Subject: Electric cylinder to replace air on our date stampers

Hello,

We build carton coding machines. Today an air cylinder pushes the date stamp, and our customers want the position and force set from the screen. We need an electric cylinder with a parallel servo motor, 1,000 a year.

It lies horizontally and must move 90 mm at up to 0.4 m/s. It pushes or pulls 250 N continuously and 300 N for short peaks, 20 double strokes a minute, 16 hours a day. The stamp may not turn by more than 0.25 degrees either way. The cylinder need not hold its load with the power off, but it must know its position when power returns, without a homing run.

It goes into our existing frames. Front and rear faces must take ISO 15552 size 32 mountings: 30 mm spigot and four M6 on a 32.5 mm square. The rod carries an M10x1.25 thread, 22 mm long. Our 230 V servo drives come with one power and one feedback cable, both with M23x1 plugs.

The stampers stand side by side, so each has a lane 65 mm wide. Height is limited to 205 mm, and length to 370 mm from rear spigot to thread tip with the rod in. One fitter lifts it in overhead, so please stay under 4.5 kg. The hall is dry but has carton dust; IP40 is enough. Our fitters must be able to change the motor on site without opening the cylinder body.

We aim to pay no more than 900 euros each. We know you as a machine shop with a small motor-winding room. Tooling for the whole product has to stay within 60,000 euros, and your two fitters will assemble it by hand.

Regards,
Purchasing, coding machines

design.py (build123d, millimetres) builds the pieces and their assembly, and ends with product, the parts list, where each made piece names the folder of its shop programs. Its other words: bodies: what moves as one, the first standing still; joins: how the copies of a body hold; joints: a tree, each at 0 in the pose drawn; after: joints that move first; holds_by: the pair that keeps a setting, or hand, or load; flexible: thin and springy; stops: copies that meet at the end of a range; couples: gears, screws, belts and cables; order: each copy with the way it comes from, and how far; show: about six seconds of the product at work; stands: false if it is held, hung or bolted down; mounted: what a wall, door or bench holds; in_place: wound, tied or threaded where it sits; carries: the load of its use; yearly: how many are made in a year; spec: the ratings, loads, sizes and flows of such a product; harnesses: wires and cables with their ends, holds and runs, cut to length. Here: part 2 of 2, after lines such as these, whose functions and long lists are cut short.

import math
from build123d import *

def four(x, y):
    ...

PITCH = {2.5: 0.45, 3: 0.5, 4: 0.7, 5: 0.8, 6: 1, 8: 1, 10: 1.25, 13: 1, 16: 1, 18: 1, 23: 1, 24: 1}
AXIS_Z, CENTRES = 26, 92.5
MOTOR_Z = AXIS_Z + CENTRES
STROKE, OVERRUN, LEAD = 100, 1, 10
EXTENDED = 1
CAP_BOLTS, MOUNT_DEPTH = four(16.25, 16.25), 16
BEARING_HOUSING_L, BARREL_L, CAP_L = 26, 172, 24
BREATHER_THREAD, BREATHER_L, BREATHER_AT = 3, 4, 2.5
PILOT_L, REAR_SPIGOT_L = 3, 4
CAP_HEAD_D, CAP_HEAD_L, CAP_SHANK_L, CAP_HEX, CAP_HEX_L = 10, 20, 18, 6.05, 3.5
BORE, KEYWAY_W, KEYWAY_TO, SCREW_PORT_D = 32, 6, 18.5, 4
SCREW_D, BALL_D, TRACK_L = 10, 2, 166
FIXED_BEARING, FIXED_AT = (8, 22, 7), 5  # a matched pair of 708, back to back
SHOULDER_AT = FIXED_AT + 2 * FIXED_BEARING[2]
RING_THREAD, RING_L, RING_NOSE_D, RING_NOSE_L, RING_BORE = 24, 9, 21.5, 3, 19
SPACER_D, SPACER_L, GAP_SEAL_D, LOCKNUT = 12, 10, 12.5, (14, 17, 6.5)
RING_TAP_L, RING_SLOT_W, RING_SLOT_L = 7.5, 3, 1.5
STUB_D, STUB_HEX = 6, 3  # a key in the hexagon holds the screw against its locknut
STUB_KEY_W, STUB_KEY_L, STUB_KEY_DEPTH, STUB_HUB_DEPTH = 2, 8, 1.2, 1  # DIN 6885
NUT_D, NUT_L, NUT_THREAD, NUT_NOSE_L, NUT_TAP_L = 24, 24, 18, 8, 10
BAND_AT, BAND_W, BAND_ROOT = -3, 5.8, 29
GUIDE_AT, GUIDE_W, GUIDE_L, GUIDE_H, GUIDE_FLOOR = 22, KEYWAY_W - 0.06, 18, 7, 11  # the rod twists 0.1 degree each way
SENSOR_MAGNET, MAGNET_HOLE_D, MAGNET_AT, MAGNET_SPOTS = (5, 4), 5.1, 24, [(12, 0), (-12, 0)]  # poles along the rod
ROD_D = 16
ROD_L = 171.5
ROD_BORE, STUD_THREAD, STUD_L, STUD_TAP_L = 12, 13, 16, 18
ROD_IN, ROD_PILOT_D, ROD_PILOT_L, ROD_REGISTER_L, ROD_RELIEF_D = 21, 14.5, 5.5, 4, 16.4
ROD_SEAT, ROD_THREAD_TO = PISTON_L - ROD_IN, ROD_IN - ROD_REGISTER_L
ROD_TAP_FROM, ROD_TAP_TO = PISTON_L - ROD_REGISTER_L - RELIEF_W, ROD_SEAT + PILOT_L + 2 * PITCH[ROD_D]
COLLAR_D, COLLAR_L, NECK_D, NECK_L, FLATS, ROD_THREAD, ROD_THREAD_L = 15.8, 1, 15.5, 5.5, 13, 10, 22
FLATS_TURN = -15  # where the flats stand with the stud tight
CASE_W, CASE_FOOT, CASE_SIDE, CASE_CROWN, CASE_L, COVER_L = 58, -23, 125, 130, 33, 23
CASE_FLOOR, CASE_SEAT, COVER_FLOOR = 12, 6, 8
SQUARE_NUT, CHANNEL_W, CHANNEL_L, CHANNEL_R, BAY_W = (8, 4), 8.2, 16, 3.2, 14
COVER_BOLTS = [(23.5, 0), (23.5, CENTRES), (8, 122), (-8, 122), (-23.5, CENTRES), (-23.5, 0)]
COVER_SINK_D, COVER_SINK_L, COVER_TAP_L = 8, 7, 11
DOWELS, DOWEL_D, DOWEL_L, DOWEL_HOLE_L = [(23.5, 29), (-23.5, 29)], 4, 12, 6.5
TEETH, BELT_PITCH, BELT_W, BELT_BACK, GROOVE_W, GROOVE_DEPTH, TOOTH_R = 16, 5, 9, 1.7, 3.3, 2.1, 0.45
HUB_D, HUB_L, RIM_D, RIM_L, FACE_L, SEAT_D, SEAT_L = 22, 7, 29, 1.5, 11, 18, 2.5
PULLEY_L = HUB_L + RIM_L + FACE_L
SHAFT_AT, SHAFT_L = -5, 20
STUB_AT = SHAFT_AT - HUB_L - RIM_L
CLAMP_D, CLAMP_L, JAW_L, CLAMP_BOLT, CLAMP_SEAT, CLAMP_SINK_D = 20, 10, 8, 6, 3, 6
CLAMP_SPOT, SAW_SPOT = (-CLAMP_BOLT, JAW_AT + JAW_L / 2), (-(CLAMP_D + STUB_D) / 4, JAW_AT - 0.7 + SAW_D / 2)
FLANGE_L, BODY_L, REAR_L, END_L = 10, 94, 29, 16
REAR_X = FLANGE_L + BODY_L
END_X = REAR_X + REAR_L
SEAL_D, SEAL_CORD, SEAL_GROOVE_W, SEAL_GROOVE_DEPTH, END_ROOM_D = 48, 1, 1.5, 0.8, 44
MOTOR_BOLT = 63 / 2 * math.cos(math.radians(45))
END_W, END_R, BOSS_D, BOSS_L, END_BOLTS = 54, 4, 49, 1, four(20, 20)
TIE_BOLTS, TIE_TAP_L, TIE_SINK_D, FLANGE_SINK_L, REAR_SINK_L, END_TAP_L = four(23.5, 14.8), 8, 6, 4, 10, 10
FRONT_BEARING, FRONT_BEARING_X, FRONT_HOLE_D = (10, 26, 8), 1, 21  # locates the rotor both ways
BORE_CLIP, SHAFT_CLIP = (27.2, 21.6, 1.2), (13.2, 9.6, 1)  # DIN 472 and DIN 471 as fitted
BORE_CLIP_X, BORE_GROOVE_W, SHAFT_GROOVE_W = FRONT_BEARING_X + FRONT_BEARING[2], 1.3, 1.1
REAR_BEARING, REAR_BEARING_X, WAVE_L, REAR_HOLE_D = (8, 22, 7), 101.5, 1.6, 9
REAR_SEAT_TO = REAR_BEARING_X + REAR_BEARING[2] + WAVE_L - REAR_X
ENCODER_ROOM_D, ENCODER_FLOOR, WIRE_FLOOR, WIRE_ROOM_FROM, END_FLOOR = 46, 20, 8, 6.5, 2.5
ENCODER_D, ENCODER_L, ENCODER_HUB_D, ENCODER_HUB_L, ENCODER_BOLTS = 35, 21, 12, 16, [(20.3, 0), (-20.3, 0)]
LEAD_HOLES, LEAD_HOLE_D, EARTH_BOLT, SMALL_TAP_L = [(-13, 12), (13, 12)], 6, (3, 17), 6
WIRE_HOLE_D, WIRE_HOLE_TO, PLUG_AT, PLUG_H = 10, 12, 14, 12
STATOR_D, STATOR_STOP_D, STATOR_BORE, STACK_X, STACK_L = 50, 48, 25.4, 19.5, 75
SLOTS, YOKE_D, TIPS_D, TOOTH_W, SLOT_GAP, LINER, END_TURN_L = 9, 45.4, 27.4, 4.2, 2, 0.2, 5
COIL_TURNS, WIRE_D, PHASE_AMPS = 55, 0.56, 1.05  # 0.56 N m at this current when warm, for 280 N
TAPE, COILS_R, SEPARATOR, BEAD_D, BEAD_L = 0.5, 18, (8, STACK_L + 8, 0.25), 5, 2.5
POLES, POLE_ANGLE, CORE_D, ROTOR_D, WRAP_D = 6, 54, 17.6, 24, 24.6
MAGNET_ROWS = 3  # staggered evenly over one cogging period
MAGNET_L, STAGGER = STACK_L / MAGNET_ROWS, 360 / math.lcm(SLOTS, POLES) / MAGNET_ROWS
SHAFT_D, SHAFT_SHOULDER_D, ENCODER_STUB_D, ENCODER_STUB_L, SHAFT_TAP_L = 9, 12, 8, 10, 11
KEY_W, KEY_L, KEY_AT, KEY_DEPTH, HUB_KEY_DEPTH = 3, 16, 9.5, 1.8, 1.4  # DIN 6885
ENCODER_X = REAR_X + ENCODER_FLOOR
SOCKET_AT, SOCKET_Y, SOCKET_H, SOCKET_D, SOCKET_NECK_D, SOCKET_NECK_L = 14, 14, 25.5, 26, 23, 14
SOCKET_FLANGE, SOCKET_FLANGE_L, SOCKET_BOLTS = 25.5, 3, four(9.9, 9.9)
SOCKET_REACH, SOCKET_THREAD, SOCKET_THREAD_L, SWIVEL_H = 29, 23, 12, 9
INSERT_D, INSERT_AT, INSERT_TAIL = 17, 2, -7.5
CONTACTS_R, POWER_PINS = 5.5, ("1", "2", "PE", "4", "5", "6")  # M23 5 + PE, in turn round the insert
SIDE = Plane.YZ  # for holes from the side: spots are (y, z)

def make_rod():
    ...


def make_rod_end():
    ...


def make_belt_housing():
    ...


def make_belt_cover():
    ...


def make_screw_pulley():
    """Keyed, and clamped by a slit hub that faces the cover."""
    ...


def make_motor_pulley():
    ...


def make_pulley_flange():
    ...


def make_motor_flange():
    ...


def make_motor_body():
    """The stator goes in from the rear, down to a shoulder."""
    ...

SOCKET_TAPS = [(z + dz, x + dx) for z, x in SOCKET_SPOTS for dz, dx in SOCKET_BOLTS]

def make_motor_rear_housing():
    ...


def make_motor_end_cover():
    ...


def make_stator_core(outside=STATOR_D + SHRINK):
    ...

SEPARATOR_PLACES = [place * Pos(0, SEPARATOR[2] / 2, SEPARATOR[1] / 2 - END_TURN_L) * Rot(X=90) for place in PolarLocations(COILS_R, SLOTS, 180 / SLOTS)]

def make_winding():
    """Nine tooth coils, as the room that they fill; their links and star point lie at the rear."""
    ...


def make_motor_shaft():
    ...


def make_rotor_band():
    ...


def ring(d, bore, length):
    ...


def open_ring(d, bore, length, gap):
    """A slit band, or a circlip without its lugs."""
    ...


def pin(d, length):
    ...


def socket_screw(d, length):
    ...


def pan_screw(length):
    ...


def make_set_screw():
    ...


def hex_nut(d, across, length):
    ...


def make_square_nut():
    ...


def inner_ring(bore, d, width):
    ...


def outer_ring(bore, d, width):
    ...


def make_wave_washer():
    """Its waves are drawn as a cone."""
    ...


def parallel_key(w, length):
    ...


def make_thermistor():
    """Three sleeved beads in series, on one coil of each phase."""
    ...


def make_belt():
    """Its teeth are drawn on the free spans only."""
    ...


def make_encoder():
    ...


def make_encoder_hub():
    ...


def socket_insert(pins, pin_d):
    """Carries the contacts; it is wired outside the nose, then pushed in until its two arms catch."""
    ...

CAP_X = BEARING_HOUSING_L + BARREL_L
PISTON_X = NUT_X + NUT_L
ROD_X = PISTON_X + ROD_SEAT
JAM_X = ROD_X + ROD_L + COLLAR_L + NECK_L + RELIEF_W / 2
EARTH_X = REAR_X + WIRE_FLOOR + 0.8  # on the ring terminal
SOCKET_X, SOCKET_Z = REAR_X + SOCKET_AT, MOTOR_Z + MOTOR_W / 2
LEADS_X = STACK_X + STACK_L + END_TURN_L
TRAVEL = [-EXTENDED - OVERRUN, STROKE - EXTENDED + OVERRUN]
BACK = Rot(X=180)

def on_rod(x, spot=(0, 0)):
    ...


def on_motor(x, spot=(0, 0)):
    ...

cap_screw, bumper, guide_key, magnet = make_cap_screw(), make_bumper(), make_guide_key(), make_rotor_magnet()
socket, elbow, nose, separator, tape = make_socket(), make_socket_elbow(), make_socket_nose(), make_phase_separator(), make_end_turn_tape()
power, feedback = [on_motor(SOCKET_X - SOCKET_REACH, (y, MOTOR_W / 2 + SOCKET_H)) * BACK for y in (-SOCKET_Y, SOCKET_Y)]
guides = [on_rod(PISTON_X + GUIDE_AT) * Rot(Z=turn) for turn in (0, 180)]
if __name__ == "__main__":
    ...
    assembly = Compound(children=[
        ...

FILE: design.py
        on_rod(PISTON_X + BAND_AT + 0.1) * open_ring(BORE - 0.06, BAND_ROOT, BAND_W - 0.2, 1.5),  # Wear band-1
        *[place * Plane.XZ.offset(GUIDE_FLOOR).location * guide_key for place in guides],  # Guide key
        *[on_rod(PISTON_X + MAGNET_AT, s) * pin(*SENSOR_MAGNET) for s in MAGNET_SPOTS],  # Sensor magnet
        on_rod(ROD_X) * make_rod(),  # Rod-1
        on_rod(ROD_X + ROD_L) * Rot(Z=FLATS_TURN) * make_rod_end(),  # Rod end-1
        on_rod(JAM_X) * Rot(Z=90) * hex_nut(ROD_THREAD, 16, 5),  # Jam nut-1
        on_rod(0) * make_belt_housing(),  # Belt housing-1
        *[on_rod(-CASE_SEAT, s) * BACK * socket_screw(6, 20) for s in CAP_BOLTS],  # Housing screw
        on_rod(-CASE_L - COVER_L) * make_belt_cover(),  # Belt cover-1
        *[on_rod(-CASE_L - DOWEL_L / 2, s) * pin(DOWEL_D, DOWEL_L) for s in DOWELS],  # Dowel
        *[on_rod(COVER_SINK_L - CASE_L - COVER_L, s) * BACK * socket_screw(4, 25) for s in COVER_BOLTS],  # Cover screw
        on_rod(STUB_AT) * BACK * make_screw_pulley(),  # Screw pulley-1
        on_rod(STUB_AT) * BACK * Plane.XZ.offset(CLAMP_SEAT).location * Pos(*CLAMP_SPOT) * socket_screw(3, 10),  # Clamp screw-1
        on_rod(STUB_AT - FACE_L / 2, (STUB_D / 2 - STUB_KEY_DEPTH, 0)) * parallel_key(STUB_KEY_W, STUB_KEY_L),  # Stub key-1
        on_motor(SHAFT_AT) * BACK * make_motor_pulley(),  # Motor pulley-1
        on_motor(SHAFT_AT - PULLEY_L) * BACK * make_pulley_flange(),  # Pulley flange-1
        on_motor(SHAFT_AT - HUB_L / 2) * SIDE.offset(SHAFT_D / 2 - KEY_DEPTH + KEY_W + 5).location * make_set_screw(),  # Set screw-1
        on_motor(SHAFT_AT - KEY_AT, (SHAFT_D / 2 - KEY_DEPTH, 0)) * parallel_key(KEY_W, KEY_L),  # Shaft key-1
        on_rod(STUB_AT - (FACE_L + BELT_W) / 2) * make_belt(),  # Belt-1
        *[on_motor(FLANGE_L, s) * socket_screw(5, 25) for s in four(MOTOR_BOLT, MOTOR_BOLT)],  # Motor screw
        *[on_motor(-CASE_FLOOR, s) * make_square_nut() for s in four(MOTOR_BOLT, MOTOR_BOLT)],  # Square nut
        on_motor(0) * make_motor_flange(),  # Motor flange-1
        on_motor(FLANGE_L) * make_motor_body(),  # Motor body-1
        on_motor(REAR_X) * make_motor_rear_housing(),  # Motor rear housing-1
        on_motor(END_X + SEAL_GROOVE_DEPTH / 2) * Torus(SEAL_D / 2, SEAL_CORD / 2),  # Cover seal-1
        on_motor(END_X) * make_motor_end_cover(),  # Motor end cover-1
        *[on_motor(FLANGE_SINK_L, s) * BACK * socket_screw(3, 12) for s in TIE_BOLTS],  # Flange screw
        *[on_motor(REAR_X + REAR_L - REAR_SINK_L, s) * socket_screw(3, 25) for s in TIE_BOLTS],  # Rear screw
        *[on_motor(END_X + END_L, s) * pan_screw(25) for s in END_BOLTS],  # End screw
        on_motor(STACK_X) * make_stator_core(),  # Stator core-1
        on_motor(STACK_X) * make_winding(),  # Winding-1
        *[on_motor(STACK_X) * place * separator for place in SEPARATOR_PLACES],  # Phase separator
        on_motor(STACK_X - END_TURN_L) * BACK * tape,  # End turn tape-1
        on_motor(LEADS_X) * tape,  # End turn tape-2
        on_motor(LEADS_X + TAPE) * make_thermistor(),  # Thermistor-1
        on_motor(0) * make_motor_shaft(),  # Motor shaft-1
        *[on_motor(STACK_X + row * MAGNET_L) * Rot(Z=360 * k / POLES + row * STAGGER) * magnet for row in range(MAGNET_ROWS) for k in range(POLES)],  # Rotor magnet
        on_motor(STACK_X) * make_rotor_band(),  # Rotor band-1
        on_motor(FRONT_BEARING_X) * outer_ring(*FRONT_BEARING),  # Front bearing outer-1
        on_motor(FRONT_BEARING_X) * inner_ring(*FRONT_BEARING),  # Front bearing inner-1
        on_motor(BORE_CLIP_X) * open_ring(*BORE_CLIP, 6),  # Bore circlip-1
        on_motor(FRONT_BEARING_X) * BACK * open_ring(*SHAFT_CLIP, 1.5),  # Shaft circlip-1
        on_motor(REAR_BEARING_X) * outer_ring(*REAR_BEARING),  # Rear bearing outer-1
        on_motor(REAR_BEARING_X) * inner_ring(*REAR_BEARING),  # Rear bearing inner-1
        on_motor(REAR_X + REAR_SEAT_TO) * BACK * make_wave_washer(),  # Wave washer-1
        on_motor(ENCODER_X) * make_encoder(),  # Encoder-1
        on_motor(ENCODER_X) * make_encoder_hub(),  # Encoder hub-1
        on_motor(ENCODER_X + ENCODER_HUB_L) * socket_screw(3, 16),  # Encoder bolt-1
        *[on_motor(ENCODER_X + 1, s) * socket_screw(2.5, 6) for s in ENCODER_BOLTS],  # Encoder screw
        on_motor(EARTH_X, EARTH_BOLT) * ring(7, 3.2, 0.5),  # Earth washer-1
        on_motor(EARTH_X + 0.5, EARTH_BOLT) * pan_screw(6),  # Earth screw-1
        Pos(SOCKET_X, -SOCKET_Y, SOCKET_Z) * socket,  # Power socket-1
        Pos(SOCKET_X, SOCKET_Y, SOCKET_Z) * socket,  # Feedback socket-1
        Pos(SOCKET_X, -SOCKET_Y, SOCKET_Z) * elbow,  # Power socket elbow-1
        Pos(SOCKET_X, SOCKET_Y, SOCKET_Z) * elbow,  # Feedback socket elbow-1
        power * nose,  # Power socket nose-1
        feedback * nose,  # Feedback socket nose-1
        power * socket_insert(len(POWER_PINS), 2),  # Power insert-1
        feedback * socket_insert(12, 1),  # Feedback insert-1
        *[Pos(REAR_X + x, y, SOCKET_Z + SOCKET_FLANGE_L) * socket_screw(2.5, 8) for x, y in SOCKET_TAPS],  # Socket screw
    ])


# ---- The product

def made(name, material, finish, *threads):
    return {name: {"folder": name.lower().replace(" ", "_"), "material": material, "finish": finish, "threads": list(threads)}}


def thread(male, d, z0, z1, spot=(0, 0), pitch=None):
    return {"male": male, "d": d, "pitch": pitch or PITCH[d], "from": [*spot, z0], "to": [*spot, z1]}


def copies(name, last, first=1):
    return [f"{name}-{k}" for k in range(first, last + 1)]


def put(names, way, travel):
    return {"put": [names] if isinstance(names, str) else names, "from": way, "travel": travel}


def in_motor(x, spot):
    return [x, spot[0], MOTOR_Z + spot[1]]


def on_insert(y, spot=Vector()):
    return [SOCKET_X - SOCKET_REACH - INSERT_TAIL, y + spot.X, SOCKET_Z + SOCKET_H + spot.Y]


def contacts(name, y, **layout):
    return {"on": name, "by": "solder", "at": on_insert(y), "out": FRONT, "row": FAR, **layout}


def fork(y):
    return {"fork": {"at": [SOCKET_X, y, SOCKET_Z], "along": UP}}


def service_loop(y):
    """Lies coiled in the socket's neck and knee, and lets the insert come 45 out of its seat."""
    coil = [(-5, 0, 8), (0, -6, 11), (6, 0, 14), (0, 6, 17), (-6, 0, 20), (0, -6, 23), (4, 1, 27), (-3, 4, 28)]
    return ["fork", 90, *[[SOCKET_X + dx, y + dy * y / SOCKET_Y, SOCKET_Z + dz] for dx, dy, dz in coil], "socket"]


FRONT, REAR, UP, DOWN, FAR, NEAR = [1, 0, 0], [-1, 0, 0], [0, 0, 1], [0, 0, -1], [0, 1, 0], [0, -1, 0]
ALU, PROFILE, STEEL, STAINLESS = "aluminium 6061-T6", "aluminium 6063-T6", "free-cutting steel 11SMnPb30", "stainless steel 303"
BALL_SCREW = "ground ball screw 10x10 with machined ends and M18x1 ball nut, body 24 g6, with wipers, greased for life"
ANGULAR = "sealed angular contact ball bearing 708 AC 2RS, 8x22x7, 25 deg, of a matched back-to-back pair (DB) with light preload"
ENCODER = "multiturn absolute encoder 35 mm, 128 sine cycles, 9 V 0.5 W"
POWER_SOCKET, FEEDBACK_SOCKET = "M23 swivel angled power socket shell, 630 V", "M23 swivel angled signal socket shell"
COUPLING = thread(True, SOCKET_THREAD, 0, SOCKET_THREAD_L)  # takes the nut of the user's cable plug
PEAK_NEWTONS = 350
MAGNETS = copies("Rotor magnet", POLES * MAGNET_ROWS)
POWER_CONTACTS = {name: on_insert(-SOCKET_Y, place.position) for name, place in zip(POWER_PINS, PolarLocations(CONTACTS_R, len(POWER_PINS)))}
SIGNALS = {"SIN+": "white", "SIN-": "brown", "COS+": "pink", "COS-": "black", "DATA+": "grey", "DATA-": "green", "+9V": "red", "GND": "blue"}

product = {
    "name": "Electric cylinder with parallel servo motor",
    "yearly": 1000,
    "pieces": {
        **made("Barrel", PROFILE, "aluminium", *[thread(False, 6, z, z + MOUNT_DEPTH, s) for s in CAP_BOLTS for z in (0, BARREL_L - MOUNT_DEPTH)]),
        **made("Front cap", ALU, "aluminium"),
        **made("Bearing housing", ALU, "aluminium", thread(False, RING_THREAD, -REAR_SPIGOT_L, RING_TAP_L - REAR_SPIGOT_L)),
        **made("Cap screw", "alloy steel 42CrMo4", "zinc steel", thread(True, 6, -2, -CAP_SHANK_L), thread(False, 6, CAP_HEAD_L, CAP_HEAD_L - MOUNT_DEPTH)),
        **made("Retaining ring", STEEL, "blackened steel", thread(True, RING_THREAD, 0, RING_L - RING_NOSE_L)),
        **made("Bearing spacer", STEEL, "blackened steel"),
        **made("Bumper", "rubber PU", "#a8452c rubber"),
        **made("Tip ring", "acetal (POM)", "white plastic"),
        **made("Piston", ALU, "aluminium", thread(False, NUT_THREAD, 0, NUT_TAP_L), thread(False, ROD_D, ROD_TAP_FROM, ROD_TAP_TO)),
        **made("Guide key", "acetal (POM)", "white plastic"),
        **made("Rod", "stainless steel 304", "stainless steel", thread(True, ROD_D, ROD_PILOT_L, ROD_THREAD_TO), thread(False, STUD_THREAD, ROD_L, ROD_L - STUD_TAP_L)),
        **made("Rod end", STAINLESS, "stainless steel", thread(True, STUD_THREAD, 0, -STUD_L),
               thread(True, ROD_THREAD, COLLAR_L + NECK_L, COLLAR_L + NECK_L + ROD_THREAD_L)),
        **made("Belt housing", ALU, "aluminium"),
        **made("Belt cover", ALU, "aluminium"),
        **made("Screw pulley", ALU, "aluminium"),
        **made("Motor pulley", ALU, "aluminium"),
        **made("Pulley flange", ALU, "aluminium"),
        **made("Motor flange", ALU, "black paint"),  # the joint faces of these four stay bare and carry the earth
        **made("Motor body", ALU, "black paint"),
        **made("Motor rear housing", ALU, "black paint"),
        **made("Motor end cover", ALU, "black paint"),
        **made("Stator core", "electrical steel M270-35A", "steel"),
        **made("Winding", "copper winding", "copper"),
        **made("Phase separator", "aramid paper", "#e8dfc0 plastic"),
        **made("End turn tape", "insulation winding", "#c9c08a plastic"),
        **made("Motor shaft", "alloy steel 42CrMo4", "steel"),
        **made("Rotor band", "insulation winding", "#c9c08a plastic"),
        "Ball screw": {"bought": BALL_SCREW, "material": "bearing steel 100Cr6", "finish": "steel",
                       "threads": [thread(True, SCREW_D, SHOULDER_AT, SHOULDER_AT + TRACK_L, pitch=LEAD), thread(True, 8, STUB_AT, FIXED_AT - SPACER_L + 2)]},
        "Ball nut": {"bought": BALL_SCREW, "material": "bearing steel 100Cr6", "finish": "steel",
                     "threads": [thread(False, SCREW_D, 0, NUT_L + NUT_NOSE_L, pitch=LEAD), thread(True, NUT_THREAD, NUT_L, NUT_L + NUT_NOSE_L)]},
        "Fixed bearing outer": {"bought": ANGULAR, "material": "bearing steel 100Cr6", "finish": "steel"},
        "Fixed bearing inner": {"bought": ANGULAR, "material": "bearing steel 100Cr6", "finish": "steel"},
        "Front bearing outer": {"bought": "BEARING 6000"},
        "Front bearing inner": {"bought": "BEARING 6000"},
        "Rear bearing outer": {"bought": "BEARING 608"},
        "Rear bearing inner": {"bought": "BEARING 608"},
        "Tip bearing outer": {"bought": "BEARING 684"},
        "Tip bearing inner": {"bought": "BEARING 684"},
        "Bore circlip": {"bought": "circlip DIN 472 26x1.2", "material": "spring steel", "finish": "blackened steel", "flexible": True},
        "Shaft circlip": {"bought": "circlip DIN 471 10x1", "material": "spring steel", "finish": "blackened steel", "flexible": True},
        "Tip clip": {"bought": "DIN6799 3.2"},
        "Rod bush": {"bought": "flanged polymer plain bush 16x18x17, flange 24x1", "material": "acetal (POM)", "finish": "#d8cf9a plastic"},
        "Wiper": {"bought": "metal-cased rod wiper 16x26x5/8", "material": "rubber PU", "finish": "black rubber"},
        "Wear band": {"bought": "slit piston guide ring 32x29x5.6", "material": "PTFE", "finish": "#6b5a48 plastic", "flexible": True},
        "Breather": {"bought": "slotted sintered breather plug M3x4", "material": "sintered bronze", "finish": "brass",
                     "threads": [thread(True, BREATHER_THREAD, 0, -BREATHER_L)]},
        "Cover seal": {"bought": "ORING 47x1"},
        "Sensor magnet": {"bought": "MAGNET 5x4"},
        "Belt": {"bought": "timing belt HTD 265-5M-9", "material": "rubber CR", "finish": "black rubber"},
        "Shaft key": {"bought": "parallel key DIN 6885 A 3x3x16", "material": "steel C45", "finish": "steel"},
        "Stub key": {"bought": "parallel key DIN 6885 A 2x2x8", "material": "steel C45", "finish": "steel"},
        "Rotor magnet": {"bought": "NdFeB arc magnet N42SH 24x17.6x25, 54 deg", "material": "magnet NdFeB", "finish": "nickel"},  # ground to order
        "Wave washer": {"bought": "wave spring washer for a 22 mm bearing seat, 2.8 free", "material": "spring steel", "finish": "blackened steel", "flexible": True},
        "Thermistor": {"bought": "triple PTC winding thermistor DIN 44082, 130 C, sleeved for 2.5 kV, with 600 V leads", "material": "cast epoxy", "finish": "blue plastic"},
        "Encoder": {"bought": ENCODER, "finish": "aluminium", "grams": 60},
        "Encoder hub": {"bought": ENCODER, "finish": "steel", "grams": 10},
        "Power socket": {"bought": POWER_SOCKET, "material": "zinc", "finish": "black paint"},
        "Power socket elbow": {"bought": POWER_SOCKET, "material": "zinc", "finish": "black paint", "grams": 50},
        "Power socket nose": {"bought": POWER_SOCKET, "material": "zinc", "finish": "nickel", "threads": [COUPLING]},
        "Feedback socket": {"bought": FEEDBACK_SOCKET, "material": "zinc", "finish": "black paint"},
        "Feedback socket elbow": {"bought": FEEDBACK_SOCKET, "material": "zinc", "finish": "black paint", "grams": 50},
        "Feedback socket nose": {"bought": FEEDBACK_SOCKET, "material": "zinc", "finish": "nickel", "threads": [COUPLING]},
        "Power insert": {"bought": "M23 insert, 5 + PE solder pins, 630 V, PE sprung against the shell", "material": "PA6 V0", "finish": "black plastic"},
        "Feedback insert": {"bought": "M23 insert, 12 solder pins", "material": "PA6 V0", "finish": "black plastic"},
        "Square nut": {"bought": "square nut DIN 557 M5", "material": "steel", "finish": "zinc steel", "threads": [thread(False, 5, 0, SQUARE_NUT[1])]},
        "Locknut": {"bought": "precision ball screw locknut RN8, M8x1", "material": "steel C45", "finish": "blackened steel", "threads": [thread(False, 8, 0, LOCKNUT[2])]},
        "Jam nut": {"bought": "ISO4035 M10x1.25", "finish": "zinc steel"},
        "Dowel": {"bought": "ISO2338 4x12"},
        "Set screw": {"bought": "ISO4026 M4x5"},
        "Clamp screw": {"bought": "ISO4762 M3x10"},
        "Housing screw": {"bought": "ISO4762 M6x20"},
        "Cover screw": {"bought": "ISO4762 M4x25"},
        "Motor screw": {"bought": "ISO4762 M5x25", "finish": "zinc steel"},
        "Flange screw": {"bought": "ISO4762 M3x12"},
        "Rear screw": {"bought": "ISO4762 M3x25"},
        "Encoder bolt": {"bought": "ISO4762 M3x16"},
        "Encoder screw": {"bought": "ISO4762 M2.5x6"},
        "Socket screw": {"bought": "ISO4762 M2.5x8", "finish": "blackened steel"},
        "End screw": {"bought": "ISO7045 M3x25", "finish": "blackened steel"},
        "Earth washer": {"bought": "DIN137 M3"},
        "Earth screw": {"bought": "ISO7045 M3x6"}},
    "bodies": {
        "frame": ["Bearing housing-1"],
        "rotor": ["Motor shaft-1", *MAGNETS, "Rotor band-1", "Front bearing inner-1", "Shaft circlip-1", "Rear bearing inner-1", "Encoder hub-1",
                  "Encoder bolt-1", "Shaft key-1", "Motor pulley-1", "Pulley flange-1", "Set screw-1"],
        "spindle": ["Ball screw-1", *copies("Fixed bearing inner", 2), "Bearing spacer-1", "Locknut-1", "Screw pulley-1", "Stub key-1", "Clamp screw-1",
                    "Tip bearing inner-1", "Tip clip-1"],
        "rod": ["Rod-1", "Ball nut-1", "Piston-1", "Wear band-1", *copies("Guide key", 2), *copies("Sensor magnet", 2), "Rod end-1", "Jam nut-1"],
        "power elbow": ["Power socket elbow-1", "Power socket nose-1", "Power insert-1"],
        "feedback elbow": ["Feedback socket elbow-1", "Feedback socket nose-1", "Feedback insert-1"]},
    "joins": [
        ["Rod bush-1", "Front cap-1", "press"], ["Wiper-1", "Front cap-1", "press"], ["Tip ring-1", "Tip bearing outer-1", "snap"],
        ["Bumper-1", "Bearing housing-1", "glue"], ["Bumper-2", "Front cap-1", "glue"],
        *[[magnet, "Piston-1", "glue"] for magnet in copies("Sensor magnet", 2)],
        *[[dowel, "Belt housing-1", "press"] for dowel in copies("Dowel", 2)],
        *[[key, "Piston-1", "press"] for key in copies("Guide key", 2)],
        ["Pulley flange-1", "Motor pulley-1", "press"], ["Screw pulley-1", "Ball screw-1", "clamp"],
        *[[f"{kind} insert-1", f"{kind} socket nose-1", "snap"] for kind in ("Power", "Feedback")],
        *[[f"{kind} socket nose-1", f"{kind} socket elbow-1", "crimp"] for kind in ("Power", "Feedback")],
        ["Stator core-1", "Motor body-1", "press"], ["Stator core-1", "Motor body-1", "glue"],  # shrunk in with retaining compound for 180 C
        *[[copy, "Winding-1", "glue"] for copy in ("Stator core-1", *copies("Phase separator", SLOTS), *copies("End turn tape", 2))],
        ["Thermistor-1", "End turn tape-2", "glue"],  # like these, by the impregnating resin
        *[[magnet, other, "glue"] for magnet in MAGNETS for other in ("Motor shaft-1", "Rotor band-1")],
        ["Front bearing inner-1", "Motor shaft-1", "press"], ["Rear bearing inner-1", "Motor shaft-1", "press"],
        # Screwed, with locking adhesive; all other screws but the earth screw take a weaker grade
        ["Retaining ring-1", "Bearing housing-1", "glue"], ["Ball nut-1", "Piston-1", "glue"], ["Rod-1", "Piston-1", "glue"], ["Rod end-1", "Rod-1", "glue"],
        ["Clamp screw-1", "Screw pulley-1", "glue"], ["Set screw-1", "Motor pulley-1", "glue"], ["Encoder bolt-1", "Motor shaft-1", "glue"],
        ["Breather-1", "Front cap-1", "glue"],
        *[[screw, "Motor rear housing-1", "glue"] for screw in copies("Socket screw", 8)]],  # here the adhesive also seals the holes
    "joints": [  # there is no brake: the motor's current holds the rod, which a load can push back when it is off
        {"name": "motor", "type": "hinge", "on": "frame", "moves": "rotor", "at": [FRONT_BEARING_X, 0, MOTOR_Z], "axis": REAR, "range": [360 * x / LEAD for x in TRAVEL]},
        {"name": "screw", "type": "hinge", "on": "frame", "moves": "spindle", "at": [FIXED_AT, 0, AXIS_Z], "axis": REAR},
        {"name": "stroke", "type": "slide", "on": "frame", "moves": "rod", "at": [CAP_X, 0, AXIS_Z], "axis": FRONT, "range": TRAVEL},
        {"name": "power swivel", "type": "hinge", "on": "frame", "moves": "power elbow", "at": [SOCKET_X, -SOCKET_Y, SOCKET_Z + SWIVEL_H], "axis": UP,
         "range": [0, 180], "holds_by": ["Power socket-1", "Power socket elbow-1"]},
        {"name": "feedback swivel", "type": "hinge", "on": "frame", "moves": "feedback elbow", "at": [SOCKET_X, SOCKET_Y, SOCKET_Z + SWIVEL_H], "axis": DOWN,
         "range": [0, 180], "holds_by": ["Feedback socket-1", "Feedback socket elbow-1"]}],
    "couples": [
        {"follows": "screw", "drive": "motor", "between": ["Screw pulley-1", "Motor pulley-1"], "belt": "Belt-1"},
        {"follows": "stroke", "drive": "screw", "ratio": LEAD / 360, "between": ["Ball nut-1", "Ball screw-1"]}],  # through balls
    "stops": [
        {"joint": "stroke", "at": TRAVEL[0], "between": ["Ball nut-1", "Bumper-1"]},
        {"joint": "stroke", "at": TRAVEL[1], "between": ["Piston-1", "Bumper-2"]}],
    "order": [
        {"group": "stator", "steps": [
            {"put": ["Stator core-1"]}, {"put": ["Winding-1"], "in_place": "wound"}, put(copies("Phase separator", SLOTS), REAR, 85),
            {"put": copies("End turn tape", 2), "in_place": "wound"}, put("Thermistor-1", FRONT, 10)]},
        {"group": "flange", "steps": [
            {"put": ["Motor flange-1"]}, put(["Front bearing inner-1", "Front bearing outer-1"], FRONT, 15), put("Bore circlip-1", FRONT, 10)]},
        {"group": "rotor", "steps": [  # a comb spaces the magnets while their glue sets; they are magnetised once banded
            {"put": ["Motor shaft-1"]}, *[put(MAGNETS[k:k + POLES], FRONT, 120) for k in range(0, len(MAGNETS), POLES)],
            {"put": ["Rotor band-1"], "in_place": "wound"}, put(["Rear bearing inner-1", "Rear bearing outer-1"], FRONT, 40),
            put("@flange", REAR, 45), put("Shaft circlip-1", REAR, 30)]},
        {"group": "motor pulley", "steps": [{"put": ["Motor pulley-1"]}, put("Pulley flange-1", REAR, 10)]},
        {"group": "motor", "steps": [
            {"put": ["Motor body-1"]}, put("@stator", FRONT, 100), put("Motor rear housing-1", FRONT, 20), put(copies("Rear screw", 4), FRONT, 40),
            put("Wave washer-1", REAR, 110), put("@rotor", REAR, 130), put(copies("Flange screw", 4), REAR, 45),
            put("Earth washer-1", FRONT, 35), put("Earth screw-1", FRONT, 35), put(["Power socket-1", "Power socket elbow-1", "Power socket nose-1"], UP, 20),
            put(["Feedback socket-1", "Feedback socket elbow-1", "Feedback socket nose-1"], UP, 45),
            *[{"put": [f"Socket screw-{k}" for k in ks], "path": [[0, 0, 8.2], [out, 0, 0]]} for ks, out in (((1, 4, 5, 8), 15), ((2, 3, 6, 7), -40))],
            put("Power insert-1", REAR, 25), put("Feedback insert-1", REAR, 25),
            put(["Encoder-1", "Encoder hub-1"], FRONT, 20), put(["Encoder bolt-1", *copies("Encoder screw", 2)], FRONT, 30),
            put("Cover seal-1", FRONT, 20), put("Motor end cover-1", FRONT, 20), put(copies("End screw", 4), FRONT, 30),
            put("Shaft key-1", FAR, 30), put("@motor pulley", REAR, 25), put("Set screw-1", FAR, 25)]},
        {"group": "rod", "steps": [{"put": ["Rod-1"]}, put("Rod end-1", FRONT, 20)]},
        {"group": "piston", "steps": [
            {"put": ["Piston-1"]}, put(copies("Sensor magnet", 2), FRONT, 15), put("Guide key-1", DOWN, 10), put("Guide key-2", UP, 10),
            put("Wear band-1", REAR, 15)]},
        {"group": "front cap", "steps": [
            {"put": ["Front cap-1"]}, put("Rod bush-1", FRONT, 30), put("Wiper-1", FRONT, 10), put("Bumper-2", REAR, 10), put("Breather-1", UP, 10)]},
        {"put": ["Bearing housing-1"]},
        put(["Fixed bearing outer-1", "Fixed bearing inner-1"], REAR, 30), put(["Fixed bearing outer-2", "Fixed bearing inner-2"], REAR, 30),
        put("Retaining ring-1", REAR, 15), put("Bumper-1", FRONT, 10), put(["Ball screw-1", "Ball nut-1"], FRONT, 70),
        put("Bearing spacer-1", REAR, 45), put("Locknut-1", REAR, 35), put(["Tip bearing inner-1", "Tip bearing outer-1"], FRONT, 15),
        put("Tip clip-1", NEAR, 10), put("Tip ring-1", FRONT, 15), put("@piston", FRONT, 145), put("@rod", FRONT, 130),
        put("Barrel-1", FRONT, 250), put(copies("Cap screw", 4), REAR, 45),  # screw, keys, band and tip ring go in with lithium grease NLGI 2
        put("@front cap", FRONT, 85), put(copies("Cap screw", 8, 5), FRONT, 45), put("Jam nut-1", FRONT, 25),
        put("Stub key-1", FAR, 10), put("Belt housing-1", REAR, 40), put(copies("Housing screw", 4), REAR, 50),
        put("Screw pulley-1", REAR, 25), put("Clamp screw-1", UP, 20), put(copies("Square nut", 4), REAR, 30), put("@motor", FRONT, 35),
        *[{"put": copies("Motor screw", k + 1, k), "path": [[28, 0, 0], [0, 0, lift]]} for k, lift in ((1, 12), (3, -12))],
        {"put": ["Belt-1"], "in_place": "wound"},  # endless: looped on with the motor slid in, before its screws are tightened
        put(copies("Dowel", 2), REAR, 15), put("Belt cover-1", REAR, 15), put(copies("Cover screw", 6), REAR, 35)],
    # Fuse and overload trip are in the user's servo drive, which reads the thermistor
    "harnesses": [
        {"name": "Power", "after": "Power socket-1",
         "ends": {"stator": {"on": "Winding-1", "by": "lead", "at": in_motor(LEADS_X, LEAD_HOLES[0]), "out": FRONT, "row": FAR, "pitch": 1.4},
                  "earth": {"on": "Earth screw-1", "by": "ring M3", "at": in_motor(REAR_X + WIRE_FLOOR, EARTH_BOLT), "out": NEAR, "row": FRONT},
                  "socket": contacts("Power insert-1", -SOCKET_Y, pins=POWER_CONTACTS)},
         "holds": fork(-SOCKET_Y),
         "runs": [{"via": ["stator", 34, in_motor(REAR_X + WIRE_FLOOR, LEAD_HOLES[0]), "fork"], "cover": "sleeve"}, ["earth", 18, "fork"],
                  {"via": service_loop(-SOCKET_Y), "cover": "sleeve"}],
         "wires": [*[[phase, f"stator.{k}", f"socket.{contact}", f"AWG22 {colour} PTFE 600 V", PHASE_AMPS]
                     for k, (phase, contact, colour) in enumerate((("U", 1, "brown"), ("V", 2, "black"), ("W", 6, "grey")), 1)],
                   ["PE", "earth.1", "socket.PE", "AWG22 green-yellow PTFE 600 V"]]},
        {"name": "Feedback", "after": "Feedback socket-1",
         "ends": {"encoder": {"on": "Encoder-1", "after": "Encoder bolt-1", "by": "JST SH 8", "fitted_in_place": True,
                              "at": in_motor(ENCODER_X + PLUG_AT, (0, PLUG_H)), "out": UP, "row": FAR},
                  "sensor": {"on": "Thermistor-1", "by": "lead", "at": in_motor(LEADS_X + TAPE + BEAD_L, LEAD_HOLES[1]), "out": FRONT, "row": FAR, "pitch": 1},
                  "socket": contacts("Feedback insert-1", SOCKET_Y, pitch=1.2)},
         "holds": fork(SOCKET_Y),
         "runs": [["encoder", 36, in_motor(ENCODER_X, (8, 17)), "fork"],
                  {"via": ["sensor", 30, in_motor(REAR_X + WIRE_FLOOR, LEAD_HOLES[1]), "fork"], "cover": "sleeve"}, service_loop(SOCKET_Y)],
         "wires": [*[[net, f"encoder.{k}", f"socket.{k}", f"AWG28 {colour} PTFE", 0.06] for k, (net, colour) in enumerate(SIGNALS.items(), 1)],
                   ["TS+", "sensor.1", "socket.9", "AWG28 orange PTFE 600 V", 0.01], ["TS-", "sensor.2", "socket.10", "AWG28 violet PTFE 600 V", 0.01]]}],
    "show": [{"move": {"motor": 360 * (STROKE - EXTENDED) / LEAD}, "seconds": 3}, {"move": {"motor": 0}, "seconds": 3}],
    "carries": [{"on": ["Rod end-1"], "newtons": PEAK_NEWTONS, "way": REAR}],
    "stands": False,
    "mounted": ["Front cap-1"],
    "spec": {
        "size": [332, 58, 185], "grams": 4000, "volts": 230, "watts": 180, "ip": 40,
        "mates": [["Front cap-1", "ISO cylinder front 32"], ["Rod end-1", "rod thread M10x1.25"], ["Belt cover-1", "ISO cylinder 32"],
                  ["Power socket nose-1", "M23x1"], ["Feedback socket nose-1", "M23x1"]],
        "work": [{"drive": "motor", "by": "motor", "out": "stroke", "travel": STROKE, "newtons": 280, "rated": 560}],
        "loads": [{"on": "Rod end-1", "newtons": PEAK_NEWTONS, "way": FRONT}, {"joint": "motor", "newton_metres": 0.7}]},
}
